**Product:** a 750 W low-inertia AC servo motor with an absolute encoder

**Who needs it and why**
- Builders of indexing and pick-and-place machines, who supply a large electronics manufacturer and renegotiate prices every year.
- Their axes start and stop constantly, so rotor inertia costs them cycle time.

**Volume and price**
- 30,000 a year.
- Middle price class. Cost matters, but early failures cost us the contract.

**Performance**
- 2.4 N m at 3000 r/min; 8.4 N m peak; 6000 r/min maximum.
- Amplifier fed from 200–240 V. The motor gets three phases, 109 V and 4.8 A rated, 17 A peak.
- Rotor inertia at most 1.5 kg cm².
- Absolute position, with turns counted through power-off on the amplifier's battery. Angle error within 1 arc-minute.

**Loads and life**
- 392 N sideways at the shaft's end and 147 N along it, either way.
- Bearings: 15,000 h at 3000 r/min under both loads.

**Size and mass**
- At most 135 mm behind the mounting face.
- At most 3.4 kg.

**Must fit**
- Flange 80 mm square, four M6 screws on a 90 mm circle, tightened from behind.
- Spigot 70 h7, 3 mm high.
- Plain shaft 19 h6, ending 40 mm from the mounting face.
- Our existing cable plugs. Power: earth, U, V, W on 1 mm pins at 3.1 mm pitch, earth making first. Encoder: nine-way. Both are held by M2 screws.

**Environment**
- IP65 with plugs fitted; gear oil may splash the shaft side.
- 40 °C air, bolted to a 300 × 300 × 12 mm aluminium plate. The winding stays within 130 °C at rated power.
- All exposed metal earthed.

**Our shop and suppliers**
- In house: machining, sheet metal, plastics moulding, welding, coil winding, painting and electronics assembly.
- Outside: forgings, castings, extrusions, pressings, gears, sintered parts, magnets, heat treatment and plating.

## Design

Lengths run rearward from the mounting face.

**1. What the loads ask**

- 750 W at 3000 r/min is 750 / 314 = 2.4 N m.
- The bearing centres lie at 15 and 90.5 mm, a span of 75.5. The 392 N at the shaft's end puts 392 × 130.5 / 75.5 = 678 N on the front bearing and 286 N on the rear one.
- Ten poles at 6000 r/min mean 500 Hz in the iron.

**2. A slim rotor, because inertia grows faster than torque**

The rotor is 42 mm across in a 43 mm bore, and its core is 46.5 mm long. Inertia is about 0.53 kg cm² for core and shaft within it, 0.43 for the magnets and 0.35 for the rest: 1.3 in all.

A 50 mm bore would give the same torque from a stack some 12 mm shorter. At equal torque, though, core and magnet inertia grows with diameter squared: 0.96 × (50/43)² + 0.35 = 1.65 kg cm², over the limit.

Ten N48SH arcs are glued between ribs on the core. At 6000 r/min each 11.7 g magnet pulls outward with 0.0117 × 0.019 × 628² = 88 N. A 0.25 mm glass tape holds them, at about 12 MPa. Brass plates close both ends and give metal for balancing.

**3. Twelve short coils on a one-piece core**

One coil on each tooth keeps the end turns short. Separate teeth would wind fuller, but their joints would have to hold the bore true around a 0.5 mm air gap. A one-piece sheet gets its bore from the die. The price is a 1.8 mm lane in every slot for the winding needle.

Each coil has 66 turns of 0.6 mm wire, which fill 66 % of their room. Two branches of two coils in parallel give 0.51 Ω a phase, so the copper loses 3 × 4.8² × 0.51 = 35 W cold. The stator sheet is 0.35 mm M270-35A for the 500 Hz. The rotor sees steadier flux and takes 0.5 mm M400-50A.

**4. A resin body in place of a metal shell**

The wire carries 2.4 A / 0.283 mm² = 8.5 A/mm², so heat must leave the coils directly. BMC of at least 1 W/m K is moulded over the whole wound stator and forms the 80 mm body.

The alternative is an aluminium shell. A 3 mm wall in place of the 1.5 mm of resin would move the core's outline in by 1.5 mm. At the corner channels the yoke would drop from 3.6 to 2.1 mm, less than half of a 6 mm tooth. The coils would still need potting.

**5. Two aluminium brackets, true to the bore**

The frame's end faces and bearing-bracket seats are cut after moulding, true to the stator bore. The brackets' pilots have 0.02 mm of play there.

Four M4 × 85 screws tie the brackets together. The rear bearing's 286 N acts 71.7 mm behind the front joint, a moment of 20.5 N m, which adds up to 250 N to the most loaded screw. Thrust and preload add 217 / 4 = 54 N. Whether the clamp outlasts the resin's creep isn't shown; the tightening torque has to be worked out for it. Spring pins clock the parts.

Both brackets are A380. Together they weigh an estimated 0.3 kg; iron would add about 0.5 kg and conduct heat about half as well. Twenty-four ribs in the front bracket, two facing each coil, lead heat to the flange. Four corner channels let a key reach the M6 screws.

**6. The rear bearing locates, the front one floats**

- The front bearing is a 6005 (25 × 47 × 12), for (11.2 / 0.678)³ million turns, or 25,000 h at 3000 r/min. Its outer ring slides against a wave washer that pushes with 70 N.
- The rear bearing is a 6202, held both ways by a spring plate and a circlip. Under 286 N across and 217 N along, its equivalent load is 0.56 × 286 + 1.68 × 217 = 525 N, for (8.06 / 0.525)³ million turns, or 20,000 h.
- Locating at the front would add the thrust to the bearing with the larger side load, and let the encoder's gap move as the shaft warms.

The C45 shaft's weakest loaded section is the 19 mm diameter, 36 mm from the load: 32 × 14,100 / (π × 19³) = 21 MPa in bending, before the notch effect of its 0.8 mm radius. With a factor of about 2 for that, and the peak torque, it is 47 MPa; C45 bears some 250: met. The 25 × 38 × 7 seal sits in the spigot with its open side to the oil. Its lip runs at 7.9 m/s at 6000 r/min, on a hardened collar.

**7. The encoder uses the motor's bearings**

A ready-made encoder with two 5 mm bearings and a 10 mm coupling would add some 20 mm; only 12.8 mm is spare. So a 44 mm glass disc sits on a hub on the shaft's tail. It is shifted until its track runs true within 0.003 mm, which at 18.5 mm radius is 0.6 arc-minute, and is then bonded.

One reflective sensor reads it across 1.9 mm. A magnet in the hub is meant for a turn counter, which the model's board lacks as yet. Six wires of 100 mm link the board to its socket, long enough to unplug with the cover off.

**8. Power and earth inside the seals**

The 24 coil ends are wrapped on pins that pass through a ring-shaped, four-layer board, with one layer for each phase and one for the star point. The power pins bend rearward inside the resin to the same board. The earth pin stands 1.4 mm higher, so it makes first. A rod earths the core. A bush and an M3 screw earth the rear bracket, and the tie screws carry the earth to the front one.

The power plug's M2 screws end in four inserts that stand in resin, which alone would leave them without earth. A flat strap of 0.9 mm brass, soldered under all four and to a plated stretch of the board's edge, earths them.

**Making at 30,000 a year**

- Brackets: die cast with drafted pockets, then turned and drilled only where they mate.
- Sheets: progressive dies, with half-shears that lock each pack. The stator pack also gets four laser seams.
- Insulators, sockets, cover and encoder frame: injection moulded.
- Slot liners: die cut and folded.
- Shaft: turned, hardened under the seal, ground.
- Bought: bearings, seal, O-rings, magnets, code disc, sensor, screws.

**Assembly and service**

1. Insulate, wind, solder and test the stator; mould it and cut its seats.
2. Press the rotor pack and its first plate on the shaft; fit magnets, second plate and tape; balance; press on the front bearing.
3. Clamp the rear bearing in its bracket and set the stator on it. Press the rotor in with the inner ring backed, so no force passes the balls.
4. Fit front bracket, tie screws and seal.
5. Fix the hub, centre the disc, fit the read head, store its angle error, close the cover.

In service, four screws free the cover and three the read head, without touching the disc. The winding can't be repaired.

**Check against the brief**

- 2.4 N m at 3000 r/min: 0.5 N m/A × 4.8 A = 2.4; to be tested at 109 V.
- 8.4 N m peak: to be tested. With warm magnets the estimate is 8.4 at 17 A, with no margin; if it falls short, the stack must grow.
- 6000 r/min: to be tested; full torque ends at 3000.
- Inertia: met, 1.3 of at most 1.5 kg cm².
- Position: to be tested. Disc centring alone uses 0.6 of the 1 arc-minute before correction.
- Turns through power-off: missed as yet. The battery's wire is there; a magnetic sensor and counter must be added to the encoder board.
- Bearing life: met by calculation, 20,000 h at the rear against 15,000. It depends on the ring's fit, and halves at 6000 r/min.
- Length: met, 122.2 of 135 mm.
- Mass: met, at most 3.0 of 3.4 kg.
- Flange, spigot and shaft: met; 80 mm square, four 6.6 mm holes on 90 mm, 70 h7 × 3, 19 h6 ending at 40 mm.
- Plugs: power pins and M2 threads match. Screw spacing, keys, gaskets and the nine-way layout must be compared with the buyer's plugs.
- Winding temperature: to be tested; the estimate is 121 °C at the hottest point.
- IP65, and gear oil at the shaft seal: to be tested. O-rings close both frame joints and the cover, squeezed 23 %.
- Earthing: missed in part. The core, both brackets and the power plug's four inserts are earthed; the shaft is so only through its bearings, and the encoder plug's two M2 inserts, which sit in plastic on the cover, aren't. Before release these two need a path to the rear bracket that parts with the cover and keeps its seal; that has still to be worked out, and the model lacks it. The buyer must settle whether the bearings suffice as the shaft's earth.
- Early failures: start-stop endurance has to be tested.
- Price: not costed; parts, labour and tooling have still to be priced.

design.py (build123d, millimetres) builds the pieces and their assembly, and ends with product, the parts list, where each made piece names the folder of its shop programs. Its other words: bodies: what moves as one, the first standing still; joins: how the copies of a body hold; joints: a tree, each at 0 in the pose drawn; cables: drawn only; order: each copy with the way it comes from, and how far; show: about six seconds of the product at work; stands: false if it is held, hung or bolted down; mounted: what a wall, door or bench holds; in_place: wound, tied or threaded where it sits; yearly: how many are made in a year; spec: the ratings, loads, sizes and flows of such a product; drives: what moves each axis; tools: tool points with their payload; tolerances: datums, sizes and fits that matter, by piece. Part 1 of 2:

FILE: design.py
"""750 W low-inertia AC servo motor: 80 mm flange, plain shaft, oil seal, absolute encoder.

Pieces are drawn about the motor's axis Z, with Y up. Lengths along Z run from the flange face to the rear.
"""
import functools
import math

from build123d import *


# ---- Outline
SIDE = 80
HALF = SIDE / 2
FLAT = 25.5  # half the width of a flat, between two corner channels
CHANNEL_R = 6.5
CHANNEL_DRAFT = 1
EDGE_R = 0.5
FLANGE_T, FLANGE_R = 8, 6
MOUNT_CIRCLE, MOUNT_HOLE = 90, 6.6  # IEC 60072 style servo flange, for M6 screws
SPOT_D, SPOT_DEPTH = 11.5, 0.2  # a flat seat for an ISO 4762 M6 head or an ISO 7092 washer
SPIGOT_D, SPIGOT_H = 70, 3  # h7
UNDERCUT, UNDERCUT_W, UNDERCUT_R = 0.25, 1, 0.25  # at the spigot's root, so that a sharp-edged bore seats
FRAME_START, FRAME_END = 18.8, 88.3
REAR_END = 97.3
COVER_END = 122.2
TIE_AT = (-35.5, 21.5)  # the other three follow at quarter turns
COVER_SCREW_AT = (-21.5, 35.5)
TIE_SEAT, TIE_NOTCH_R = 95, 4.6
TIE_HOLE, TIE_THREAD_DEPTH, TIE_DRILL_DEPTH = 4.5, 10, 12.5
CHAMFER = 0.5
EDGE_BREAK = 0.3  # round the flange face, and at both mouths of the mounting holes

# ---- Die castings
CAST_STOCK = 0.5
CAST_DRAFT, CORE_DRAFT = 1.1, 2.2
CAST_FILLET = 0.8
CORED_DEPTH = 12  # the front bracket's blind holes are cored nearly to depth, so that its lugs freeze sound
POCKET_OUT = 35  # radius of the cored pockets
FRONT_RIBS = [7.5 + 15 * k for k in range(24)]  # two face each coil's end turns, and lead their heat to the flange
REAR_RIBS, RIB_T = [45 + 60 * k for k in range(6)], 2
GATE_LAND = (32, 1.4, 0.15)  # what the trimmed gate leaves on the flange's edge: long, wide, high
FRONT_POCKET_FLOOR, REAR_POCKET_FLOOR = 1, 94.3
LUG_CORE_AT, LUG_CORE_D = (-20.2, 34.6), 5.6
REAR_LUG_CORE_D, REAR_LUG_CORE_END = 4.8, 91.8

# ---- Bearings and seals: bore, outside, width
FRONT_BEARING = (25, 47, 12)  # 6005, with C3 clearance for its tight, warm inner ring
REAR_BEARING = (15, 35, 11)  # 6202: 20,000 h at 3000 r/min under both rated shaft loads and the preload
FRONT_INNER_D, REAR_INNER_D = 32, 21.4
SEAL = (25, 38, 7)
SEAL_SEAT = 4.3
WASHER_SEAT, WASHER_OD, WASHER_ID, WASHER_T, WASHER_HIGH = 6.4, 46.6, 39.2, 0.6, 2.6
FRONT_BEARING_Z = WASHER_SEAT + WASHER_HIGH
REAR_BEARING_Z = 85
REAR_SHOULDER = REAR_BEARING_Z + REAR_BEARING[2]
FRONT_WEB_BORE, REAR_WEB_BORE = 34, 30
FLOAT_PLAY = 0.02  # the front outer ring slides
PILOT_PLAY, PILOT_LEAD = 0.02, 0.3  # H7/h6
SEAT_STOCK, SEAT_LEAD = 0.3, 0.4  # the frame's two seats and end faces are cut true to the stator after moulding
FRONT_PILOT_D, FRONT_PILOT_H = 52, 2.5
REAR_PILOT_D = 46
COVER_PILOT_D, COVER_PILOT_BORE, COVER_PILOT_H = 66, 61, 2.5
CORD, GROOVE_W, GROOVE_DEPTH = 1.5, 2.1, 1.15  # O-rings
FRAME_RING_ID = 71
CLOCK_AT, CLOCK_PROUD, CLOCK_PLAY = (36.8, 15.5), 2.5, 0.3  # a spring pin in each bracket clocks it on the frame
SPRING_PIN_D, SPRING_PIN_L, SPRING_PIN_WALL, SPRING_PIN_CHAMFER, SPRING_PIN_SLOT = 2, 10, 0.4, 0.45, 0.24  # ISO 8752
PLATE_SCREW_R, FRAME_SCREW_R, FRAME_BOSS_D = 20, 25.8, 6.4  # three M2.5 for the bearing plate, three for the encoder frame
PLATE_OD, PLATE_ID, PLATE_T, PLATE_HOLE = 45.5, 30.4, 1, 2.7
PLATE_NIP = 0.15  # the outer ring stands proud of the hub, so the plate springs onto it with about 500 N; it is drawn flat
REAR_HUB_START = REAR_BEARING_Z + PLATE_NIP
KEY_AT, KEY_D, KEY_H, KEY_HOLE, KEY_HOLE_DEPTH = (0, 27), 2.4, 1.2, 2.5, 1.5  # clocks the encoder frame

# ---- Stator
TEETH = 12  # the first tooth lies along X
HALF_PITCH = 180 / TEETH
STATOR_OD, STATOR_BORE, CORE_CHANNEL_R = 77, 43, 9.5
STATOR_SHEET, STATOR_SHEETS = 0.35, 132
STACK = STATOR_SHEET * STATOR_SHEETS
STACK_END = 75.1
STACK_START = STACK_END - STACK
STACK_MID = STACK_END - STACK / 2
TOOTH_W, TIP_BACK, SLOT_BACK, SLOT_R = 6, STATOR_BORE / 2 + 1, 34.4, 0.4
TIE_RELIEF_R = 3.8
DIMPLE_AT, DIMPLE_D, DIMPLE_H = (15, 35.8), 2, 0.2  # eight half-shears lock each sheet to the next in the die
WELD_GROOVE_W, WELD_GROOVE_DEPTH = 2.4, 0.6  # for a laser seam down each flat
LINER_T, LINER_R, LINER_LIP, LINER_FIT = 0.25, 0.25, 2.5, 0.03
LINING = LINER_FIT + LINER_T
LINER_LAP, LINER_PLAY = 2, 0.2  # at each end the liner runs past the core, beside the insulator's neck and under its step
NEEDLE_LANE = 1.8  # stays open between two coils, up to the yoke
SLOT_MOUTH = NEEDLE_LANE + 2 * LINER_T
NECK_H, SADDLE_R = LINER_LAP + LINER_PLAY, 0.8
SADDLE_W, SADDLE_H = TOOTH_W + 2 * LINING, NECK_H + SADDLE_R
COIL_IN = TIP_BACK + LINING
INSULATOR_OD, INNER_CHEEK_H, CHEEK_H, CHEEK_DRAFT = 73.6, 5.2, 7.4, 0.6
PEG_AT, PEG_HOLE, PEG_GRIP, PEG_SHEETS, PEG_LEAD = (36, 11.5), 2, 0.08, 7, 0.3  # four pegs hold and clock each insulator on the core
EAR_D, EAR_BLEND = 3.6, 1.2  # ears carry the pegs out to where the yoke is wide, clear of the teeth's flux
BOARD_PAD_AT, BOARD_PAD, BOARD_PAD_H = 35.7, (1.6, 4), 8.8
# Each side of a coil has 36.5 mm2 of slot, which its wire fills to 66 % over the enamel. Two branches of two coils give 0.5 N m an ampere.
TURNS, WIRE_COPPER, WIRE_D, WRAP_D = 66, 0.6, 0.68, 2.4
PIN_AT, PIN_D, PIN_L, PIN_FOOT = (35, 5.5), 1, 7.6, 3.4
TAIL_AT = (32.9, 2.5)
BOARD_T = 1.6
RING_BOARD_Z = STACK_END + BOARD_PAD_H
RING_BOARD_OD, RING_BOARD_ID = 74.2, 48.6
RING_TAB = (-23.7, -5, 39.3)  # from X, to X, top
LEADS_END = STACK_END + PIN_FOOT + PIN_L
MANDREL_DRAFT = 0.6  # beyond the insulators' necks; between them the resin is bored flush with the teeth

# ---- Protective earth, all of it inside the seals
ROD_AT, ROD_D, ROD_GRIP, ROD_CHAMFER, ROD_SHEETS = (-19.8, 34.8), 3, 0.06, 0.3, 20  # the rod bites into the core's last sheets
ROD_START = STACK_END - ROD_SHEETS * STATOR_SHEET
BUSH_R, BUSH_ANGLE = 27.4, REAR_RIBS[1]  # between two coils
BUSH_D, BUSH_SHANK, BUSH_L, BUSH_THREAD = 5.2, 4.2, 6, 5.4
EARTH_SEAT, EARTH_WELL_D, EARTH_BOSS_D = 93.1, 6, 8.6  # for the screw that draws the bush against the rear bracket

# ---- Power socket
PAD_X, PAD_Z, PAD_TOP = (-FLAT, 1.1), (69.1, 87.3), 43.2
PAD_DRAFT = 1.5
POWER_X, POWER_Z = sum(PAD_X) / 2, sum(PAD_Z) / 2
POWER_W, POWER_L, POWER_TOP, POWER_WALL = 14.6, 6.6, 48.8, 0.85
POWER_PIN_D, POWER_PITCH, POWER_PIN_LEVEL, POWER_PIN_BEND = 1, 3.1, 37.7, 1.8
POWER_PIN_TOP, EARTH_PIN_TOP = 47, 48.4  # earth makes first and breaks last
POWER_FLOOR, CREEP_GROOVE_W, CREEP_GROOVE_DEPTH = 42.6, 1, 1.2  # grooves give 4.5 of creepage from pin to pin
POWER_PINS = [POWER_X + POWER_PITCH * (k - 1.5) for k in range(4)]  # earth, U, V, W
POWER_FOOT, POWER_FOOT_T = 0.8, 1.2  # the rim that the resin grips
INSERT_D, INSERT_L, INSERT_SPAN = 3.2, 3, (20.2, 11.8)
STRAP_W, STRAP_TOE, STRAP_T = 2.6, 5.6, PAD_TOP - INSERT_L - RING_TAB[2]  # the earth strap fills the height between the board's edge and the inserts

# ---- Rotor
SHAFT_D, SHAFT_L = 19, 40  # h6
COLLAR_START, COLLAR_LEAD, COLLAR_ANGLE = -4, 1.3, 30  # the seal's lip runs 2 behind the lead-in, and goes on over a sleeve
SHOULDER_D, CORE_SEAT_D, REAR_SHOULDER_D, TAIL_D = 30, 24, 20, 8
TAIL_START, TAIL_END, TAIL_FLAT = 98.6, 105.8, 3.4
CLIP_GROOVE, CLIP_SLOT, CLIP_T = 14.3, 1.1, 1  # DIN 471
CENTRE_D, CENTRE_MOUTH, CENTRE_DEPTH = 2, 3.6, 4  # DIN 332 A
FRONT_GRIP, REAR_GRIP = 0.01, 0.005  # k5
FRONT_K5, REAR_K5 = (0.002, 0.011), (0.001, 0.009)  # ISO 286 limits of the two bearing seats
CORE_GRIP = 0.03  # H7/r6: the ground seat in the shaved bores of core and plates
POLES, POLE_ANGLE = 10, 9
ROTOR_SHEET, ROTOR_SHEETS = 0.5, 93
LOCKS, LOCK_R, LOCK_D, LOCK_H, LOCK_HOLE = 5, 15.2, 1.6, 0.25, 2  # half-shears clock each sheet on the next in the die
CORE = ROTOR_SHEET * ROTOR_SHEETS
CORE_START = STACK_MID - CORE / 2
CORE_D, MAGNET_OD, MAGNET_ARC, RIB_W, RIB_H = 35, 41.5, 32, 1, 1  # for an inertia of 1.3 kg cm2
MAGNET_L = 46  # shorter than the stack, so that the second plate can't crush them
GLUE = 0.02
AIR_GAP = 0.5
ROTOR_OD = STATOR_BORE - 2 * AIR_GAP
BALANCE_D, BALANCE_T = 40, 2

# ---- Encoder
HUB_D, HUB_FLANGE_D, HUB_FLANGE_T, HUB_PILOT_H = 16, 21.5, 1.5, 2
DISC_Z, DISC_D, DISC_BORE, DISC_T = 107.5, 44, 14, 1
CENTRING_ROOM = 0.15  # all round the pilot: the disc is shifted on the fixed hub until its track runs true within 0.003, and is bonded there
SET_SCREW_Z, SET_SCREW_L = 102.3, 4
TURN_MAGNET_D, TURN_MAGNET_T = 10, 2
TRACK_R = 18.5  # the sensor stands on -Y
BASE_T, BASE_OD, BASE_ID, BASE_WALL, BASE_WALL_H = 2, 60.8, DISC_D + 2, 1.6, 14.4  # the frame passes over the disc, and with the board shuts it in
BASE_DRAFT, BASE_FILLET, POST_BLEND = 1, 1, 1.2  # wall, posts and base run into each other with half the wall's radius or more
BASE_SEAT_D = 4.8  # stays flat under each screw's washer
GATE_FLAT = 0.3  # on -X: it keeps the gate's mark out of the bracket's bore
POST_R, POST_D, POST_PILOT, POST_ANGLES = 26.4, 5.2, 1.75, (30, 150, 300)
LOCATOR_R, LOCATOR_D, LOCATOR_BOSS, LOCATOR_ANGLES = 27.8, 1.5, 3, (70, 240)  # two pins place the board
SENSOR_SIZE, SENSOR_GAP = (5, 5, 1.6), 1.9  # it reads by reflection, needs no mask, and bears 0.4 of misplacement each way
ENCODER_BOARD_Z = DISC_Z + DISC_T + SENSOR_GAP + SENSOR_SIZE[2]
ENCODER_BOARD_D, ENCODER_BOARD_HOLE, DRIVER_HOLE = 60, 2.4, 5
HEADER_AT, HEADER_SIZE, HEADER_PITCH = (6, -14), (10.8, 4.2, 4.2), 1.25
SIGNALS = ("P5", "LG", "MR", "MRR", "BAT", "SHD")

# ---- Encoder cover and socket
COVER_FLANGE_T, COVER_LUG_T, COVER_LUG_W = 2.9, 4.1, 9.5
COVER_OD, COVER_DRAFT, COVER_END_T, COVER_EDGE_R = 72.2, 1, 2.5, 0.8
COVER_BORE = COVER_PILOT_D + 0.2
COVER_HOLE = 3.4
BLOCK_X, BLOCK_END, BLOCK_WALL, BLOCK_DEPTH = (-3, FLAT), 119.7, 2, 17
BLOCK_R, CUP_ROOT_R = 2, 0.5
BLOCK_NOTCH_END = 104.3  # room for the tie screw's head
LEAD_WINDOW = (2.5, 15, 104, 116.5)
LID_W, LID_L, LID_T, LID_SKIRT = 26.4, 20.6, 1.5, 1.5
GASKET_SEAT, GASKET_W, GASKET_DEPTH = (23.8, 18, 3), 1, 0.4  # the groove for the plug's gasket
SIGNAL_X, SIGNAL_Z = sum(BLOCK_X) / 2, 108.6
SIGNAL_W, SIGNAL_L, SIGNAL_TOP = 20, 10.6, 45.6
SIGNAL_WELL, SIGNAL_INSERTS = (10, 7), 7.5
SIGNAL_PIN_D, SIGNAL_PIN_L, SIGNAL_PIN_FOOT, SIGNAL_PITCH = 0.6, 7, 38, 1.8
SIGNAL_PINS = [(SIGNAL_PITCH * (k - 4) / 2, 1.2 if k % 2 else -1.2) for k in range(9)]

# ---- Screws with a captive spring washer, JIS B 1188: thread, length, head across, head high, washer
TIE_SCREW = (4, 85, 7, 2.6, 1)
COVER_SCREW = EARTH_SCREW = (3, 10, 5.5, 2, 0.7)
HUB_SCREW = (2.5, 8, 4.5, 1.7, 0.6)

# ---- Labels, left blank
LABEL_T = 0.1
RATING_LABEL, RATING_Z = (27.5, 24.5), 34.5
HEAT_LABEL, HEAT_AT = 16.6, (-5.8, 29.5)
REAR_LABEL, REAR_LABEL_AT = (20.4, 17.2), (2, 10.8)

BELOW = (Align.CENTER, Align.CENTER, Align.MIN)


def tan(degrees):
    return math.tan(math.radians(degrees))


def turned(point, degrees):
    c, s = math.cos(math.radians(degrees)), math.sin(math.radians(degrees))
    return point[0] * c - point[1] * s, point[0] * s + point[1] * c


def quarters(point):
    return [turned(point, 90 * k) for k in range(4)]


def lane(x, gap=NEEDLE_LANE):
    """Half the width that a tooth and its coil may take at x, beside a gap along the slot's middle."""
    return x * tan(HALF_PITCH) - gap / 2 / math.cos(math.radians(HALF_PITCH))


def mirrored(points):
    """One side of an outline that is symmetric about X, and then the other."""
    return [*points, *[(x, -y) for x, y in points[::-1]]]


def level(z):
    return Plane.XY.offset(z)


def deck(y):
    """A plane across Y, seen from above: its x is X, its y is -Z."""
    return Plane(origin=(0, y, 0), x_dir=(1, 0, 0), z_dir=(0, 1, 0))


def section(points):
    """A turned section from (diameter, z) corners."""
    with BuildSketch(Plane.XZ) as s:
        Polygon(*[(d / 2, z) for d, z in points], align=None)
    return s.sketch


def near(vertices, *points):
    return [min(vertices, key=lambda v: math.hypot(v.X - x, v.Y - y)) for x, y in points]


def channel(flat=FLAT, radius=CHANNEL_R):
    """One corner channel, which lets a key reach the mounting screw."""
    reach = HALF - FLAT
    lean = reach * tan(CHANNEL_DRAFT)
    with BuildSketch() as s:
        Polygon((flat + lean, flat + lean), (flat + 2 * reach, flat - lean), (flat + 2 * reach, flat + 2 * reach), (flat - lean, flat + 2 * reach), align=None)
        fillet(near(s.vertices(), (flat, flat)), radius)
    return s.sketch


def outline(edge=EDGE_R, radius=CHANNEL_R):
    """The body's section: a square less its four channels."""
    with BuildSketch() as s:
        Rectangle(SIDE, SIDE)
        with PolarLocations(0, 4):
            add(channel(radius=radius), mode=Mode.SUBTRACT)
        fillet(near(s.vertices(), *quarters((HALF, FLAT)), *quarters((FLAT, HALF))), edge)
    return s.sketch


def tie_notch():
    """Room for one tie screw's head, open to the flat and to the channel."""
    x, y = TIE_AT
    with BuildSketch() as s:
        with Locations((x + TIE_NOTCH_R, y - TIE_NOTCH_R)):
            RectangleRounded(4 * TIE_NOTCH_R, 4 * TIE_NOTCH_R, TIE_NOTCH_R - 0.1, align=(Align.MAX, Align.MIN))
    return s.sketch


def pockets(inner, ribs, bosses=()):
    """Cored pockets between a bearing hub and the wall, parted by ribs. bosses: (place, diameter) each."""
    with BuildSketch() as s:
        Circle(POCKET_OUT)
        Circle(inner, mode=Mode.SUBTRACT)
        with Locations(*[Rot(0, 0, a) * Pos(POCKET_OUT / 2 + 1, 0) for a in ribs]):
            Rectangle(POCKET_OUT, RIB_T, mode=Mode.SUBTRACT)
        for place, d in bosses:
            with Locations(place):
                Circle(d / 2, mode=Mode.SUBTRACT)
        fillet(s.vertices(), 1.5 if bosses else 2)
    return s.sketch


def discs(points, d):
    with BuildSketch() as s:
        with Locations(*points):
            Circle(d / 2)
    return s.sketch


def rims(builder, *places):
    """The round edges at these (diameter, z)."""
    return [e for e in builder.edges().filter_by(GeomType.CIRCLE) if any(abs(2 * e.radius - d) + abs(e.arc_center.Z - z) < 0.01 for d, z in places)]


def cored(sketch, mouth, floor):
    """The die's steel for pockets that open at z = mouth: drafted, with round corners at the floor."""
    with BuildPart() as p:
        with BuildSketch():
            add(sketch)
        extrude(amount=abs(floor - mouth), taper=CORE_DRAFT)
        fillet(p.edges().group_by(Axis.Z)[-1], CAST_FILLET)
    steel = p.part if floor > mouth else p.part.mirror(Plane.XY)
    return steel.translate((0, 0, mouth))


# ---------------------------------------------------------------- brackets
FRONT_PARTING = -CAST_STOCK
REAR_PARTING = FRAME_END - CAST_STOCK
FRONT_HUB_END = FRAME_START + FRONT_PILOT_H
MOUNT_HOLES = quarters(turned((MOUNT_CIRCLE / 2, 0), 45))
PLATE_SCREWS = [turned((PLATE_SCREW_R, 0), 120 * k) for k in range(3)]
FRAME_SCREWS = [turned((FRAME_SCREW_R, 0), a) for a in REAR_RIBS[::2]]
BUSH_AT = turned((BUSH_R, 0), BUSH_ANGLE)
CLOCK_DEPTH = SPRING_PIN_L - CLOCK_PROUD


@functools.cache
def front_casting():
    back, hub = FRAME_START + CAST_STOCK, FRONT_HUB_END + CAST_STOCK
    lean = (back - FLANGE_T) * tan(CAST_DRAFT)
    with BuildPart() as relief:
        with BuildSketch():
            add(channel(FLAT - 0.1, CHANNEL_R + lean))
        extrude(amount=back - FLANGE_T, taper=CAST_DRAFT)
        fillet(relief.edges().group_by(Axis.Z)[-1], CAST_FILLET)
    with BuildPart() as p:
        with BuildSketch(level(FRONT_PARTING)):
            RectangleRounded(SIDE, SIDE, FLANGE_R)
        extrude(amount=back - FRONT_PARTING, taper=CAST_DRAFT)
        with Locations((0, 0, back)), PolarLocations(0, 4):
            add(relief.part.mirror(Plane.XY), mode=Mode.SUBTRACT)
        fillet([e for f in p.faces().filter_by(Plane.XY) if abs(f.center().Z - FLANGE_T) < 0.01 for e in f.edges()
                if max(abs(e.center().X), abs(e.center().Y)) > HALF - FLANGE_R / 2], EDGE_R)
        long, wide, high = GATE_LAND
        with Locations((-HALF - high, 0, FRONT_PARTING)):
            Box(1, long, wide - FRONT_PARTING, align=(Align.MIN, Align.CENTER, Align.MIN))
        spigot, pilot, bore = SPIGOT_D + 2 * CAST_STOCK, FRONT_PILOT_D + 0.6, FRONT_BEARING[1] - 0.6
        nose = -SPIGOT_H - CAST_STOCK
        revolve(section([(0, nose), (spigot - 0.3, nose), (spigot, FRONT_PARTING), (0, FRONT_PARTING)]), Axis.Z)
        revolve(section([(0, back), (pilot, back), (pilot - 0.3, hub), (0, hub)]), Axis.Z)
        seat, floor = SEAL_SEAT - CAST_STOCK, WASHER_SEAT + CAST_STOCK
        revolve(section([(0, nose), (SEAL[1] - 0.4, nose), (SEAL[1] - 1, seat), (FRONT_WEB_BORE - 0.6, seat), (FRONT_WEB_BORE - 1.2, floor),
                         (bore - 1.2, floor), (bore, hub), (0, hub)]), Axis.Z, mode=Mode.SUBTRACT)
        fillet(rims(p, (spigot, FRONT_PARTING), (SEAL[1] - 1, seat), (bore - 1.2, floor)), CAST_STOCK)
        add(cored(pockets(pilot / 2 + 0.1, FRONT_RIBS), back, FRONT_POCKET_FLOOR), mode=Mode.SUBTRACT)
        add(cored(discs(quarters(LUG_CORE_AT), LUG_CORE_D), back, FRONT_POCKET_FLOOR + 3), mode=Mode.SUBTRACT)
        with Locations(*[(x, y, FRONT_PARTING) for x, y in MOUNT_HOLES]):
            Cone(MOUNT_HOLE / 2 - 0.7, MOUNT_HOLE / 2 - 0.25, FLANGE_T - FRONT_PARTING, align=BELOW, mode=Mode.SUBTRACT)
        with Locations(*[(x, y, back - CORED_DEPTH) for x, y in quarters(TIE_AT)]):
            Cone(1.1, 1.55, CORED_DEPTH, align=BELOW, mode=Mode.SUBTRACT)
    return p.part


SPIGOT_MEAN = SPIGOT_D - 0.015
SPIGOT_ROOT = SPIGOT_MEAN - 2 * UNDERCUT
FRONT_FACE_CUT = [(SPIGOT_MEAN - 2 * PILOT_LEAD, -SPIGOT_H), (SPIGOT_MEAN, PILOT_LEAD - SPIGOT_H), (SPIGOT_MEAN, -UNDERCUT_W), (SPIGOT_ROOT, UNDERCUT / tan(25) - UNDERCUT_W)]
FRONT_BORE_CUT = [(SEAL[1] + 0.6, -SPIGOT_H), (SEAL[1], -SPIGOT_H + 0.8), (SEAL[1], SEAL_SEAT), (FRONT_WEB_BORE, SEAL_SEAT), (FRONT_WEB_BORE, WASHER_SEAT),
                  (FRONT_BEARING[1] + FLOAT_PLAY, WASHER_SEAT), (FRONT_BEARING[1] + FLOAT_PLAY, FRONT_HUB_END - CHAMFER), (FRONT_BEARING[1] + 2 * CHAMFER, FRONT_HUB_END)]
FRONT_BACK_CUT = [(FRONT_PILOT_D - PILOT_PLAY - 2 * PILOT_LEAD, FRONT_HUB_END), (FRONT_PILOT_D - PILOT_PLAY, FRONT_HUB_END - PILOT_LEAD), (FRONT_PILOT_D - PILOT_PLAY, FRAME_START)]


def make_front_bracket():
    with BuildPart() as turning:
        revolve(section([*FRONT_FACE_CUT, (SPIGOT_ROOT, 0), (2 * SIDE, 0), (2 * SIDE, FRAME_START), *FRONT_BACK_CUT[::-1], *FRONT_BORE_CUT[::-1]]), Axis.Z)
        fillet(rims(turning, (SPIGOT_ROOT, 0)), UNDERCUT_R)
    with BuildPart() as rim:
        Box(2 * SIDE, 2 * SIDE, 2 * EDGE_BREAK, align=BELOW)
        with BuildSketch(level(2 * EDGE_BREAK)):
            RectangleRounded(SIDE + 2 * EDGE_BREAK, SIDE + 2 * EDGE_BREAK, FLANGE_R + EDGE_BREAK)
        extrude(amount=-2 * EDGE_BREAK, taper=45, mode=Mode.SUBTRACT)
    with BuildPart() as p:
        add(front_casting())
        add(turning.part, mode=Mode.INTERSECT)
        add(rim.part, mode=Mode.SUBTRACT)
        with Locations(*[(x, y, FLANGE_T) for x, y in MOUNT_HOLES]):
            CounterBoreHole(MOUNT_HOLE / 2, SPOT_D / 2, SPOT_DEPTH, FLANGE_T)
        chamfer(rims(p, (MOUNT_HOLE, 0), (MOUNT_HOLE, FLANGE_T - SPOT_DEPTH)), EDGE_BREAK)
        with Locations(*[(x, y, FRAME_START) for x, y in quarters(TIE_AT)]):
            Hole(TIE_SCREW[0] / 2, TIE_THREAD_DEPTH)
            Hole(3.3 / 2, TIE_DRILL_DEPTH)
        with Locations((*CLOCK_AT, FRAME_START)):
            Hole(SPRING_PIN_D / 2, CLOCK_DEPTH)
    return p.part


REAR_HUB_END = REAR_END + COVER_PILOT_H


@functools.cache
def rear_casting():
    back, nose, top = REAR_END + CAST_STOCK, REAR_HUB_START - CAST_STOCK, REAR_HUB_END + CAST_STOCK
    with BuildPart() as p:
        with BuildSketch(level(REAR_PARTING)):
            add(outline(CAST_FILLET))
        extrude(amount=back - REAR_PARTING, taper=1.5)
        with BuildSketch(level(TIE_SEAT)):
            with PolarLocations(0, 4):
                add(tie_notch())
        extrude(amount=back - TIE_SEAT, taper=-CORE_DRAFT, mode=Mode.SUBTRACT)
        pilot, ring, bore = REAR_PILOT_D + 0.6, COVER_PILOT_D + 2 * CAST_STOCK, REAR_BEARING[1] - 0.5
        revolve(section([(0, nose), (pilot - 0.2, nose), (pilot, REAR_PARTING), (0, REAR_PARTING)]), Axis.Z)
        revolve(section([(COVER_PILOT_BORE - 1, back), (ring, back), (ring - 0.3, top), (COVER_PILOT_BORE - 0.6, top)]), Axis.Z)
        floor = REAR_SHOULDER - CAST_STOCK
        revolve(section([(0, nose), (bore, nose), (bore - 0.9, floor), (REAR_WEB_BORE - 0.6, floor), (REAR_WEB_BORE - 1, back), (0, back)]), Axis.Z, mode=Mode.SUBTRACT)
        fillet(rims(p, (ring, back), (COVER_PILOT_BORE - 1, back), (bore - 0.9, floor)), CAST_STOCK)
        bosses = [*[(place, FRAME_BOSS_D) for place in FRAME_SCREWS], (BUSH_AT, EARTH_BOSS_D)]
        add(cored(pockets(pilot / 2 + 0.1, REAR_RIBS, bosses), REAR_PARTING, REAR_POCKET_FLOOR), mode=Mode.SUBTRACT)
        add(cored(discs([BUSH_AT], EARTH_WELL_D - 2 * CAST_STOCK), back, EARTH_SEAT + CAST_STOCK), mode=Mode.SUBTRACT)
        add(cored(discs(quarters(COVER_SCREW_AT), REAR_LUG_CORE_D), REAR_PARTING, REAR_LUG_CORE_END), mode=Mode.SUBTRACT)
        with Locations(*[(x, y, REAR_PARTING) for x, y in quarters(TIE_AT)]):
            Cone(TIE_HOLE / 2 - 0.25, TIE_HOLE / 2 - 0.65, TIE_SEAT - REAR_PARTING, align=BELOW, mode=Mode.SUBTRACT)
    return p.part


REAR_FRONT_CUT = [(REAR_PILOT_D - PILOT_PLAY - 2 * PILOT_LEAD, REAR_HUB_START), (REAR_PILOT_D - PILOT_PLAY, REAR_HUB_START + PILOT_LEAD), (REAR_PILOT_D - PILOT_PLAY, FRAME_END)]
REAR_BORE_CUT = [(REAR_BEARING[1] + 0.6, REAR_HUB_START), (REAR_BEARING[1], REAR_HUB_START + 0.3), (REAR_BEARING[1], REAR_SHOULDER), (REAR_WEB_BORE, REAR_SHOULDER), (REAR_WEB_BORE, REAR_END)]
REAR_BACK_CUT = [(COVER_PILOT_D - 2 * CHAMFER, REAR_HUB_END), (COVER_PILOT_D, REAR_HUB_END - CHAMFER), (COVER_PILOT_D, REAR_END)]
REAR_WELL_CUT = [(COVER_PILOT_BORE + 2 * CHAMFER, REAR_HUB_END), (COVER_PILOT_BORE, REAR_HUB_END - CHAMFER), (COVER_PILOT_BORE, REAR_END)]


def make_rear_bracket():
    with BuildPart() as p:
        add(rear_casting())
        revolve(section([*REAR_FRONT_CUT, (2 * SIDE, FRAME_END), (2 * SIDE, REAR_END), *REAR_BACK_CUT[::-1], *REAR_WELL_CUT, *REAR_BORE_CUT[::-1]]), Axis.Z, mode=Mode.INTERSECT)
        for points, d in ((quarters(TIE_AT), TIE_HOLE), (quarters(COVER_SCREW_AT), COVER_SCREW[0]), (PLATE_SCREWS + FRAME_SCREWS, HUB_SCREW[0]), ([CLOCK_AT], SPRING_PIN_D)):
            with Locations(*[(x, y, REAR_END) for x, y in points]):
                Hole(d / 2, REAR_END - REAR_BEARING_Z)
        with Locations((*KEY_AT, REAR_END)):
            Hole(KEY_HOLE / 2, KEY_HOLE_DEPTH)
        with Locations((*BUSH_AT, REAR_END)):
            CounterBoreHole(COVER_HOLE / 2, EARTH_WELL_D / 2, REAR_END - EARTH_SEAT, REAR_END - FRAME_END)
    return p.part


def make_bearing_plate():
    with BuildPart() as p:
        with BuildSketch():
            Circle(PLATE_OD / 2)
            Circle(PLATE_ID / 2, mode=Mode.SUBTRACT)
            with Locations(*PLATE_SCREWS):
                Circle(PLATE_HOLE / 2, mode=Mode.SUBTRACT)
        extrude(amount=PLATE_T)
    return p.part


# ---------------------------------------------------------------- stator
TOOTH_ANGLES = [360 / TEETH * k for k in range(TEETH)]
DIMPLES = [point for way in (1, -1) for point in quarters((DIMPLE_AT[0] * way, DIMPLE_AT[1]))]
PEGS = mirrored([(PEG_AT[0] * way, PEG_AT[1]) for way in (1, -1)])
PEG_H = PEG_SHEETS * STATOR_SHEET + PEG_LEAD
LINER_L = STACK + 2 * LINER_LAP


def core_outline():
    """The core follows the frame inside a wall of resin, which keys it, and makes way for the tie screws."""
    wall = HALF - STATOR_OD / 2
    with BuildSketch() as s:
        add(outline(wall + 2, CORE_CHANNEL_R - wall))
        offset(amount=-wall)
        with Locations(*quarters(TIE_AT)):
            Circle(TIE_RELIEF_R, mode=Mode.SUBTRACT)
        fillet([v for v in s.vertices() if any(abs(math.dist((v.X, v.Y), tie) - TIE_RELIEF_R) < 0.01 for tie in quarters(TIE_AT))], 1)
        with PolarLocations(STATOR_OD / 2, 4):
            RectangleRounded(2 * WELD_GROOVE_DEPTH, WELD_GROOVE_W, SLOT_R, mode=Mode.SUBTRACT)
    return s.sketch


def slot_side(inset, gap):
    """One side of a slot whose middle lies along X, inset from the iron: its corners at the yoke, behind the tooth's tip, and at a gap in the middle."""
    flank, back, tip, cos = TOOTH_W / 2 + inset, SLOT_BACK - inset, TIP_BACK + inset, math.cos(math.radians(HALF_PITCH))
    return [(back, back * tan(HALF_PITCH) - flank / cos), turned((tip, -flank), HALF_PITCH), (tip / cos - gap / 2 * tan(HALF_PITCH), gap / 2)]


def slot():
    """One slot, with its mouth running out into the bore."""
    side = slot_side(0, SLOT_MOUTH)
    with BuildSketch() as s:
        Polygon(*mirrored([*side, (STATOR_BORE / 2 - 1.5, SLOT_MOUTH / 2)]), align=None)
        fillet(near(s.vertices(), *mirrored(side)), SLOT_R)
    return s.sketch


def stator_face():
    with BuildSketch() as s:
        add(core_outline())
        Circle(STATOR_BORE / 2, mode=Mode.SUBTRACT)
        with PolarLocations(0, TEETH, HALF_PITCH):
            add(slot(), mode=Mode.SUBTRACT)
    return s.sketch


def make_stator_lamination():
    with BuildPart() as p:
        with BuildSketch():
            add(stator_face())
            add(discs(PEGS, PEG_HOLE), mode=Mode.SUBTRACT)
            add(discs([ROD_AT], ROD_D - ROD_GRIP), mode=Mode.SUBTRACT)
        extrude(amount=STATOR_SHEET)
        with Locations(*DIMPLES):
            Cylinder(DIMPLE_D / 2, DIMPLE_H, align=BELOW, mode=Mode.SUBTRACT)
        with Locations(*[(x, y, STATOR_SHEET) for x, y in DIMPLES]):
            Cylinder(DIMPLE_D / 2, DIMPLE_H, align=BELOW)
    return p.part


def liner_side(inset):
    """The corners of one half of the liner's outer or inner face, and the end of its lip."""
    gap = NEEDLE_LANE + 2 * (inset - LINER_FIT)
    return [*slot_side(inset, gap), (slot_side(0, NEEDLE_LANE)[-1][0] + LINER_LIP, gap / 2)]


def lining(inset):
    """All from this far off the iron to the liner's inner face."""
    outer, inner = liner_side(inset), liner_side(LINING)
    with BuildPart() as p:
        with BuildSketch() as s:
            Polygon(*mirrored([*inner, *outer[::-1]]), align=None)
            fillet(near(s.vertices(), *mirrored(outer[:-1])), LINER_T + LINER_R)
            fillet(near(s.vertices(), *mirrored(inner[:-1])), LINER_R)
        extrude(amount=LINER_L / 2, both=True)
    return p.part


def make_slot_liner():
    """Folded film that lines the slot along X. Its lips guard the wire in the slot's mouth, and are tucked round the two coils after winding."""
    return lining(LINER_FIT)


def coil_room():
    """All that lies inside the liners' backs."""
    x, y = slot_side(LINING, NEEDLE_LANE)[0]
    with BuildSketch() as s:
        Polygon(*[turned((x, y * way), a + HALF_PITCH) for a in TOOTH_ANGLES for way in (-1, 1)], align=None)
    return s.sketch


COIL_OUT = turned(slot_side(LINING, NEEDLE_LANE)[0], -HALF_PITCH)[0]


def neck_outline():
    """An insulator's rim on the core, with an ear over each peg."""
    with BuildSketch() as s:
        Circle(INSULATOR_OD / 2)
        add(discs(PEGS, EAR_D))
        fillet([v for v in s.vertices() if abs(math.hypot(v.X, v.Y) - INSULATOR_OD / 2) < 0.01 and abs(v.Y) > EAR_D], EAR_BLEND)
    return s.sketch


def cheeks(draft):
    """An insulator's outer ring and its twelve inner cheeks, between which the end turns lie."""
    with BuildPart() as p:
        with BuildSketch(level(NECK_H)):
            Circle(INSULATOR_OD / 2)
        extrude(amount=CHEEK_H - NECK_H, taper=draft)
        with BuildSketch(level(NECK_H)):
            add(coil_room())
        extrude(amount=CHEEK_H - NECK_H, taper=-draft, mode=Mode.SUBTRACT)
        with BuildSketch(level(NECK_H)):
            with PolarLocations(0, TEETH):
                Polygon(*mirrored([(x, lane(x, SLOT_MOUTH)) for x in (COIL_IN, COIL_IN - 4)]), align=None)
            Circle(STATOR_BORE / 2, mode=Mode.SUBTRACT)
        extrude(amount=INNER_CHEEK_H - NECK_H, taper=draft)
    return p.part


def board_pads():
    with BuildPart() as p:
        with Locations((0, 0, CHEEK_H)), PolarLocations(BOARD_PAD_AT, TEETH):
            Box(*BOARD_PAD, BOARD_PAD_H - CHEEK_H, align=BELOW)
    return p.part


@functools.cache
def make_tooth_insulator():
    """One ring for all teeth. Its neck carries on the core's outline inside the liners' ends; the step above keeps them in."""
    with BuildPart() as p:
        with BuildSketch():
            add(neck_outline())
            Circle(STATOR_BORE / 2, mode=Mode.SUBTRACT)
            with PolarLocations(0, TEETH, HALF_PITCH):
                add(slot(), mode=Mode.SUBTRACT)
        extrude(amount=NECK_H)
        add(cheeks(CHEEK_DRAFT))
        with BuildPart(mode=Mode.PRIVATE) as saddle:
            with BuildSketch(Plane.YZ.offset(COIL_IN - 0.3)):
                with Locations((0, NECK_H)):
                    SlotOverall(SADDLE_W, 2 * SADDLE_R)
            extrude(amount=COIL_OUT - COIL_IN + 0.6)
            split(bisect_by=level(NECK_H))
        with PolarLocations(0, TEETH):
            add(saddle.part)
        with BuildPart(mode=Mode.PRIVATE) as peg:
            with Locations((0, 0, -PEG_H)):
                Cylinder((PEG_HOLE + PEG_GRIP) / 2, PEG_H, align=BELOW)
            chamfer(peg.edges().sort_by(Axis.Z)[0], PEG_LEAD)
        with Locations(*PEGS):
            add(peg.part)
    return p.part


TERMINALS = [turned((PIN_AT[0], PIN_AT[1] * way), a) for a in TOOTH_ANGLES for way in (-1, 1)]  # each coil's start, then its end


def terminal_ring():
    with BuildPart() as p:
        add(make_tooth_insulator())
        add(board_pads())
    return p.part


def make_terminal_insulator():
    with BuildPart() as p:
        add(terminal_ring())
        with Locations(*[(x, y, CHEEK_H) for x, y in TERMINALS]):
            Hole(PIN_D / 2, CHEEK_H - PIN_FOOT)
    return p.part


def make_terminal_pin():
    with BuildPart() as p:
        Cylinder(PIN_D / 2, PIN_L, align=BELOW)
        chamfer(p.edges().filter_by(GeomType.CIRCLE), 0.2)
    return p.part


@functools.cache
def winding():
    """The room of one coil with its tooth, and its two ends, which are laid over the outer ring and round the pins."""
    build, top = lane(COIL_OUT) - SADDLE_W / 2, STACK / 2 + CHEEK_H
    with BuildPart() as p:
        with BuildSketch(Plane.ZY.offset(-COIL_OUT)):
            RectangleRounded(STACK + 2 * (SADDLE_H + build), SADDLE_W + 2 * build, SADDLE_R + build)
        extrude(amount=COIL_OUT - COIL_IN, taper=HALF_PITCH)
        with BuildSketch(level(-top)):
            add(coil_room())
        extrude(amount=2 * top, mode=Mode.INTERSECT)
        for way in (1, -1):
            tail, pin = (TAIL_AT[0], TAIL_AT[1] * way), (PIN_AT[0], PIN_AT[1] * way)
            with BuildSketch(level(top)):
                SlotCenterPoint([(a + b) / 2 for a, b in zip(tail, pin)], pin, WIRE_D)
                with Locations(pin):
                    Circle(WRAP_D / 2)
            extrude(amount=WIRE_D)
    return p.part


def make_coil():
    """Its turns are drawn as one body"""
    with BuildPart() as p:
        add(winding())
        with BuildSketch(Plane.YZ.offset(COIL_IN)):
            RectangleRounded(SADDLE_W, STACK + 2 * SADDLE_H, SADDLE_R)
        extrude(amount=COIL_OUT - COIL_IN, mode=Mode.SUBTRACT)
        with Locations(Rot(0, 0, HALF_PITCH), Rot(0, 0, -HALF_PITCH)):
            add(lining(-LINER_T), mode=Mode.SUBTRACT)
        with Locations(*[(PIN_AT[0], PIN_AT[1] * way, STACK / 2 + CHEEK_H + WIRE_D) for way in (1, -1)]):
            Hole(PIN_D / 2 + GLUE, WIRE_D)
    return p.part


TERMINAL_HOLE, POWER_PIN_HOLE, ROD_BOARD_HOLE, BUSH_HOLE = PIN_D + 0.4, POWER_PIN_D + 0.2, ROD_D + 0.3, BUSH_SHANK + 0.1
RING_BOARD_HOLES = [*[(p, TERMINAL_HOLE) for p in TERMINALS], *[((x, POWER_PIN_LEVEL), POWER_PIN_HOLE) for x in POWER_PINS], (ROD_AT, ROD_BOARD_HOLE), (BUSH_AT, BUSH_HOLE)]


def ring_board_outline():
    left, right, top = RING_TAB
    with BuildSketch() as s:
        Circle(RING_BOARD_OD / 2)
        with Locations((left, top)):
            RectangleRounded(right - left, 14, 1.5, align=(Align.MIN, Align.MAX))
        Circle(RING_BOARD_ID / 2, mode=Mode.SUBTRACT)
        fillet(near(s.vertices(), *[(x, math.sqrt((RING_BOARD_OD / 2) ** 2 - x ** 2)) for x in (left, right)]), 0.8)
    return s.sketch


def make_connection_board():
    with BuildPart() as p:
        with BuildSketch():
            add(ring_board_outline())
            for point, d in RING_BOARD_HOLES:
                with Locations(point):
                    Circle(d / 2, mode=Mode.SUBTRACT)
        extrude(amount=BOARD_T)
    return p.part


def make_earth_rod():
    """Its front end is knurled, and bites into the core's sheets; the knurl is drawn plain"""
    with BuildPart() as p:
        Cylinder(ROD_D / 2, LEADS_END - ROD_START, align=BELOW)
        chamfer(p.edges().filter_by(GeomType.CIRCLE), ROD_CHAMFER)
    return p.part


def bush_body(stock=0):
    shoulder, foot = RING_BOARD_Z + BOARD_T - FRAME_END, -BUSH_L
    with BuildPart() as p:
        revolve(section([(0, foot), (BUSH_SHANK - 0.6, foot), (BUSH_SHANK, foot + 0.3), (BUSH_SHANK, shoulder), (BUSH_D, shoulder), (BUSH_D, stock), (0, stock)]), Axis.Z)
    return p.part


def make_earth_bush():
    """Soldered into the connection board, moulded in, and faced flush with the frame."""
    with BuildPart() as p:
        add(bush_body())
        Hole(EARTH_SCREW[0] / 2, BUSH_THREAD)
    return p.part


def socket_pin(top):
    """Rises along Y through the socket, and runs along Z to the board."""
    with BuildPart() as p:
        with BuildLine(Plane.YZ):
            FilletPolyline((top - POWER_PIN_LEVEL, 0), (0, 0), (0, LEADS_END - POWER_Z), radius=POWER_PIN_BEND)
        with BuildSketch(deck(top - POWER_PIN_LEVEL)):
            Circle(POWER_PIN_D / 2)
        sweep()
        chamfer([e for f in p.faces().filter_by(GeomType.PLANE) for e in f.edges()], 0.2)
    return p.part


def make_power_pin():
    return socket_pin(POWER_PIN_TOP)


def make_earth_pin():
    return socket_pin(EARTH_PIN_TOP)


def socket_pins():
    """Earth, U, V and W in their places."""
    with BuildPart() as p:
        for x, top in zip(POWER_PINS, [EARTH_PIN_TOP] + 3 * [POWER_PIN_TOP]):
            with Locations((x, POWER_PIN_LEVEL, POWER_Z)):
                add(socket_pin(top))
    return p.part


def power_socket_block(gate_mark=0):
    with BuildPart() as p:
        with BuildSketch():
            RectangleRounded(POWER_W + 2 * (POWER_FOOT + gate_mark), POWER_L + 2 * POWER_FOOT, 1 + POWER_FOOT)
        extrude(amount=POWER_FOOT_T)
        with BuildSketch(level(POWER_FOOT_T)):
            RectangleRounded(POWER_W + 0.1, POWER_L + 0.1, 1)
        extrude(amount=POWER_TOP - HALF - POWER_FOOT_T, taper=0.6)
    return p.part


def make_power_socket():
    """Stands on z = 0 with its mouth up."""
    top, floor = POWER_TOP - HALF, POWER_FLOOR - HALF
    with BuildPart() as p:
        add(power_socket_block())
        with BuildSketch(level(top)):
            RectangleRounded(POWER_W - 2 * POWER_WALL, POWER_L - 2 * POWER_WALL, 0.4)
            with Locations((-POWER_PITCH, POWER_L / 2 - POWER_WALL)):
                SlotOverall(2, 1.2, rotation=90, mode=Mode.SUBTRACT)  # keys the plug
        extrude(amount=floor - CREEP_GROOVE_DEPTH - top, taper=0.6, mode=Mode.SUBTRACT)
        # Each pin stands on a plinth from wall to wall.
        with BuildSketch(level(floor)):
            Rectangle(POWER_W - POWER_WALL, POWER_L - POWER_WALL)
            with GridLocations(POWER_PITCH, 1, len(POWER_PINS) - 1, 1):
                Rectangle(CREEP_GROOVE_W, POWER_L, mode=Mode.SUBTRACT)
        extrude(amount=-CREEP_GROOVE_DEPTH)
        with Locations(*[(x - POWER_X, 0, floor) for x in POWER_PINS]):
            Hole(POWER_PIN_D / 2, floor)
    return p.part


def make_plug_insert():
    with BuildPart() as p:
        revolve(section([(0, -INSERT_L), (INSERT_D, -INSERT_L), (INSERT_D, 0), (2, 0), (2, 0.3 - INSERT_L), (0, 0.3 - INSERT_L)]), Axis.Z)
    return p.part


def make_earth_strap():
    """Flat sheet round three sides of the power socket. The inserts are soldered on it, and its toe on the connection board's plated edge."""
    (out_x, in_x), (out_y, in_y) = [((span + STRAP_W) / 2, (span - STRAP_W) / 2) for span in INSERT_SPAN]
    toe = STRAP_TOE - out_x
    with BuildPart() as p:
        with BuildSketch() as s:
            Polygon((-out_x, out_y), (-out_x, -out_y), (toe, -out_y), (toe, -in_y), (-in_x, -in_y), (-in_x, in_y),
                    (in_x, in_y), (in_x, -out_y), (out_x, -out_y), (out_x, out_y), align=None)
            fillet(s.vertices(), 0.4)
        extrude(amount=STRAP_T)
    return p.part


PAD_INSERTS = [(POWER_X + a * INSERT_SPAN[0] / 2, POWER_Z + b * INSERT_SPAN[1] / 2) for a in (-1, 1) for b in (-1, 1)]


def upright(x, y, z):
    """Where a piece stands that is drawn with its mouth up."""
    return Pos(x, y, z) * Rot(-90, 0, 0)

@functools.cache
def wound_stator(stock=0):
    """All that stands in the frame's mould: core, insulators, coils, board, earth rod, bush and strap, socket and inserts."""
    ends = Pos(0, 0, STACK_START) * Rot(180, 0, 0), Pos(0, 0, STACK_END)
    with BuildSketch() as lanes:
        Circle(STATOR_BORE / 2)
        with PolarLocations(0, TEETH, HALF_PITCH):
            Polygon(*mirrored([(SLOT_BACK - LINING, NEEDLE_LANE / 2), *[slot_side(0, gap)[-1] for gap in (NEEDLE_LANE, SLOT_MOUTH)], (STATOR_BORE / 2 - 1, SLOT_MOUTH / 2)]), align=None)
    with BuildPart() as p:
        extrude(level(STACK_START) * core_outline(), amount=STACK)
        extrude(level(STACK_START - NECK_H) * neck_outline(), amount=STACK + 2 * NECK_H, dir=(0, 0, 1))
        extrude(level(STACK_START - NECK_H) * lanes.sketch, amount=STACK + 2 * NECK_H, dir=(0, 0, 1), mode=Mode.SUBTRACT)
        with Locations(*ends):
            add(cheeks(0))
            with Locations((0, 0, NECK_H)):
                Cone(STATOR_BORE / 2, STATOR_BORE / 2 + INNER_CHEEK_H * tan(MANDREL_DRAFT), INNER_CHEEK_H, align=BELOW, mode=Mode.SUBTRACT)
        with Locations((0, 0, STACK_MID)), PolarLocations(0, TEETH):
            add(winding())
        with Locations(ends[1]):
            add(board_pads())
            with Locations(*DIMPLES):
                Cylinder(DIMPLE_D / 2, DIMPLE_H, align=BELOW)
        with Locations(*[(x, y, LEADS_END - PIN_L) for x, y in TERMINALS]):
            Cylinder(PIN_D / 2, PIN_L, align=BELOW)
        extrude(level(RING_BOARD_Z) * ring_board_outline(), amount=BOARD_T)
        with Locations((*ROD_AT, STACK_END)):
            Cylinder(ROD_D / 2, LEADS_END - STACK_END, align=BELOW)
        with Locations((*BUSH_AT, FRAME_END)):
            add(bush_body(stock))
        add(socket_pins())
        with Locations(upright(POWER_X, HALF, POWER_Z)):
            add(power_socket_block(gate_mark=0.1))
        with Locations(upright(POWER_X, RING_TAB[2], POWER_Z)):
            add(make_earth_strap())
        with Locations(*[upright(x, PAD_TOP - INSERT_L, z) for x, z in PAD_INSERTS]):
            Cylinder(INSERT_D / 2, INSERT_L, align=BELOW)
    return p.part


SEAT_FLOORS = (FRONT_HUB_END + 0.2, REAR_BEARING_Z - 3.7)  # the rear one has room for the bearing plate and its screws


@functools.cache
def frame_skin(stock=0):
    """The frame before the stator takes its room; its mould leaves stock in the two seats and on the end faces."""
    grow = 2 * tan(MANDREL_DRAFT)
    front, rear = SEAT_FLOORS
    start, end, lead = FRAME_START - stock, FRAME_END + stock, SEAT_LEAD + stock
    front_seat, rear_seat, seat_lean = FRONT_PILOT_D - 2 * stock, REAR_PILOT_D - 2 * stock, stock / 2
    first, last = STACK_START - NECK_H, STACK_END + NECK_H
    with BuildPart() as p:
        extrude(level(start) * outline(), amount=end - start)
        # The pad's near side carries on the channel's wall.
        lean, root = tan(CHANNEL_DRAFT), HALF - 1
        with BuildSketch(level(PAD_Z[0])):
            Polygon((-FLAT - lean, root), (PAD_X[1], root), (PAD_X[1] - (PAD_TOP - root) * tan(PAD_DRAFT), PAD_TOP), (-FLAT + (PAD_TOP - HALF) * lean, PAD_TOP), align=None)
        extrude(amount=PAD_Z[1] - PAD_Z[0])
        for z, way in zip(PAD_Z, (1, -1)):
            with BuildSketch(Plane.YZ):
                Polygon((HALF, z), (PAD_TOP, z + way * (PAD_TOP - HALF) * tan(PAD_DRAFT)), (PAD_TOP, z), align=None)
            extrude(amount=HALF, both=True, mode=Mode.SUBTRACT)
        revolve(section([(0, start), (FRONT_PILOT_D + 2 * lead, start), (front_seat, FRAME_START + lead), (front_seat - seat_lean, front),
                         (STATOR_BORE + grow * (first - front), front), (STATOR_BORE, first), (STATOR_BORE, last), (STATOR_BORE + grow * (rear - last), rear),
                         (rear_seat - seat_lean, rear), (rear_seat, FRAME_END - lead), (REAR_PILOT_D + 2 * lead, end), (0, end)]), Axis.Z, mode=Mode.SUBTRACT)
        waist = TIE_HOLE - 0.1
        for face, way in ((start, 1), (end, -1)):
            with BuildSketch(level(face)):
                Circle((FRAME_RING_ID + CORD + GROOVE_W) / 2)
                Circle((FRAME_RING_ID + CORD - GROOVE_W) / 2, mode=Mode.SUBTRACT)
            extrude(amount=way * (GROOVE_DEPTH + stock), mode=Mode.SUBTRACT)
            with Locations((*CLOCK_AT, face + way * stock)):
                Hole((SPRING_PIN_D + CLOCK_PLAY) / 2, CLOCK_PROUD + CHAMFER)
            length = abs(face - STACK_MID)
            with Locations(*[Pos(x, y, STACK_MID) * Rot(90 + 90 * way, 0, 0) for x, y in quarters(TIE_AT)]):
                Cone(waist / 2, waist / 2 + length * tan(0.55), length, align=BELOW, mode=Mode.SUBTRACT)
    return p.part


def make_stator_frame():
    """Mineral-filled polyester moulding compound of 1 W/m K or more, which leads the winding's heat to the brackets."""
    with BuildPart() as p:
        add(frame_skin())
        add(wound_stator(), mode=Mode.SUBTRACT)
    return p.part


# ---------------------------------------------------------------- rotor
FRONT_SHOULDER = FRONT_BEARING_Z + FRONT_BEARING[2]
SEAT_START, SEAT_END = CORE_START - BALANCE_T, CORE_START + CORE + BALANCE_T + 1.5
FRONT_SEAT_D, REAR_SEAT_D = FRONT_BEARING[0] + FRONT_GRIP, REAR_BEARING[0] + REAR_GRIP
PRESS_SEAT_D = CORE_SEAT_D + CORE_GRIP
ROOT_R, SHOULDER_R = 0.8, 0.5
LOCK_PLACES = [turned((LOCK_R, 0), 360 / LOCKS * k) for k in range(LOCKS)]


def make_shaft():
    end, seal = -SHAFT_L, SEAL[0] - 0.02
    with BuildPart() as p:
        with BuildSketch(Plane.XZ) as s:
            Polygon(*[(d / 2, z) for d, z in [
                (0, end + CENTRE_DEPTH + CENTRE_D / 2 / tan(59)), (CENTRE_D, end + CENTRE_DEPTH), (CENTRE_D, end + (CENTRE_MOUTH - CENTRE_D) / 2 / tan(30)), (CENTRE_MOUTH, end),
                (SHAFT_D - 2 * CHAMFER, end), (SHAFT_D, end + CHAMFER), (SHAFT_D, COLLAR_START),
                (seal - 2 * COLLAR_LEAD * tan(COLLAR_ANGLE), COLLAR_START), (seal, COLLAR_START + COLLAR_LEAD), (seal, FRONT_BEARING_Z - 1), (FRONT_SEAT_D, FRONT_BEARING_Z - 0.5),
                (FRONT_SEAT_D, FRONT_SHOULDER), (SHOULDER_D - 0.6, FRONT_SHOULDER), (SHOULDER_D, FRONT_SHOULDER + 0.3), (SHOULDER_D, SEAT_START - 0.3), (SHOULDER_D - 0.6, SEAT_START),
                (PRESS_SEAT_D, SEAT_START), (PRESS_SEAT_D, SEAT_END - 1.2), (CORE_SEAT_D - 1, SEAT_END), (REAR_SHOULDER_D, SEAT_END),
                (REAR_SHOULDER_D, REAR_BEARING_Z - 0.3), (REAR_SHOULDER_D - 0.6, REAR_BEARING_Z), (REAR_SEAT_D, REAR_BEARING_Z), (REAR_SEAT_D, REAR_SHOULDER),
                (CLIP_GROOVE, REAR_SHOULDER), (CLIP_GROOVE, REAR_SHOULDER + CLIP_SLOT), (REAR_SEAT_D, REAR_SHOULDER + CLIP_SLOT),
                (REAR_SEAT_D, TAIL_START - CHAMFER), (REAR_SEAT_D - 2 * CHAMFER, TAIL_START), (TAIL_D - 0.01, TAIL_START),
                (TAIL_D - 0.01, TAIL_END - CHAMFER), (TAIL_D - 2 * CHAMFER, TAIL_END), (CENTRE_MOUTH, TAIL_END),
                (CENTRE_D, TAIL_END - (CENTRE_MOUTH - CENTRE_D) / 2 / tan(30)), (CENTRE_D, TAIL_END - CENTRE_DEPTH), (0, TAIL_END - CENTRE_DEPTH - CENTRE_D / 2 / tan(59))]], align=None)
            fillet(near(s.vertices(), (SHAFT_D / 2, COLLAR_START)), ROOT_R)
            fillet(near(s.vertices(), (FRONT_SEAT_D / 2, FRONT_SHOULDER)), SHOULDER_R)
        revolve(axis=Axis.Z)
        with Locations((TAIL_FLAT, 0, SET_SCREW_Z)):
            Box(2, TAIL_D, 5, align=(Align.MIN, Align.CENTER, Align.CENTER), mode=Mode.SUBTRACT)  # for the hub's set screw
    return p.part


def rotor_outline():
    with BuildSketch() as s:
        Circle(CORE_D / 2)
        with PolarLocations(CORE_D / 2, POLES, 180 / POLES):
            RectangleRounded(2 * RIB_H, RIB_W, 0.3)  # ribs set the magnets' pitch
    return s.sketch


def make_rotor_lamination():
    with BuildPart() as p:
        with BuildSketch():
            add(rotor_outline())
            Circle(CORE_SEAT_D / 2, mode=Mode.SUBTRACT)
        extrude(amount=ROTOR_SHEET)
        with Locations(*LOCK_PLACES):
            Cylinder(LOCK_D / 2, LOCK_H, align=BELOW, mode=Mode.SUBTRACT)
        with Locations(*[(x, y, ROTOR_SHEET) for x, y in LOCK_PLACES]):
            Cylinder(LOCK_D / 2, LOCK_H, align=BELOW)
    return p.part


def make_balance_plate():
    with BuildPart() as p:
        with BuildSketch():
            Circle(BALANCE_D / 2)
            Circle(CORE_SEAT_D / 2, mode=Mode.SUBTRACT)
            add(discs(LOCK_PLACES, LOCK_HOLE), mode=Mode.SUBTRACT)  # for the first sheet's pegs
        extrude(amount=BALANCE_T)
    return p.part


def make_magnet():
    with BuildPart() as p:
        with BuildSketch(Plane.XZ.rotated((0, 0, -MAGNET_ARC / 2))):
            Polygon((CORE_D / 2 + GLUE, 0), (MAGNET_OD / 2, 0), (MAGNET_OD / 2, MAGNET_L), (CORE_D / 2 + GLUE, MAGNET_L), align=None)
        revolve(axis=Axis.Z, revolution_arc=MAGNET_ARC)
        chamfer(p.edges().filter_by(Axis.Z).sort_by(Axis.X)[-2:], 0.6)
    return p.part


def make_rotor_wrap():
    with BuildPart() as p:
        with BuildSketch():
            Circle(ROTOR_OD / 2)
            Circle(MAGNET_OD / 2 + GLUE, mode=Mode.SUBTRACT)
        extrude(amount=MAGNET_L)
    return p.part


# ---------------------------------------------------------------- bearings, seals and screws
def make_inner_ring(size, shoulder):
    bore, _, width = size
    with BuildPart() as p:
        revolve(section([(bore + 1, 0), (shoulder, 0), (shoulder, width), (bore + 1, width), (bore, width - 0.5), (bore, 0.5)]), Axis.Z)
    return p.part


def make_outer_ring(size, shoulder):
    """With its balls and shields, which lie 0.3 behind the faces."""
    bore, outside, width = size
    land, inside = outside - (shoulder - bore), shoulder + 0.1
    with BuildPart() as p:
        revolve(section([(inside, 0.3), (land, 0.3), (land, 0), (outside - 0.8, 0), (outside, 0.4), (outside, width - 0.4), (outside - 0.8, width),
                         (land, width), (land, width - 0.3), (inside, width - 0.3)]), Axis.Z)
    return p.part
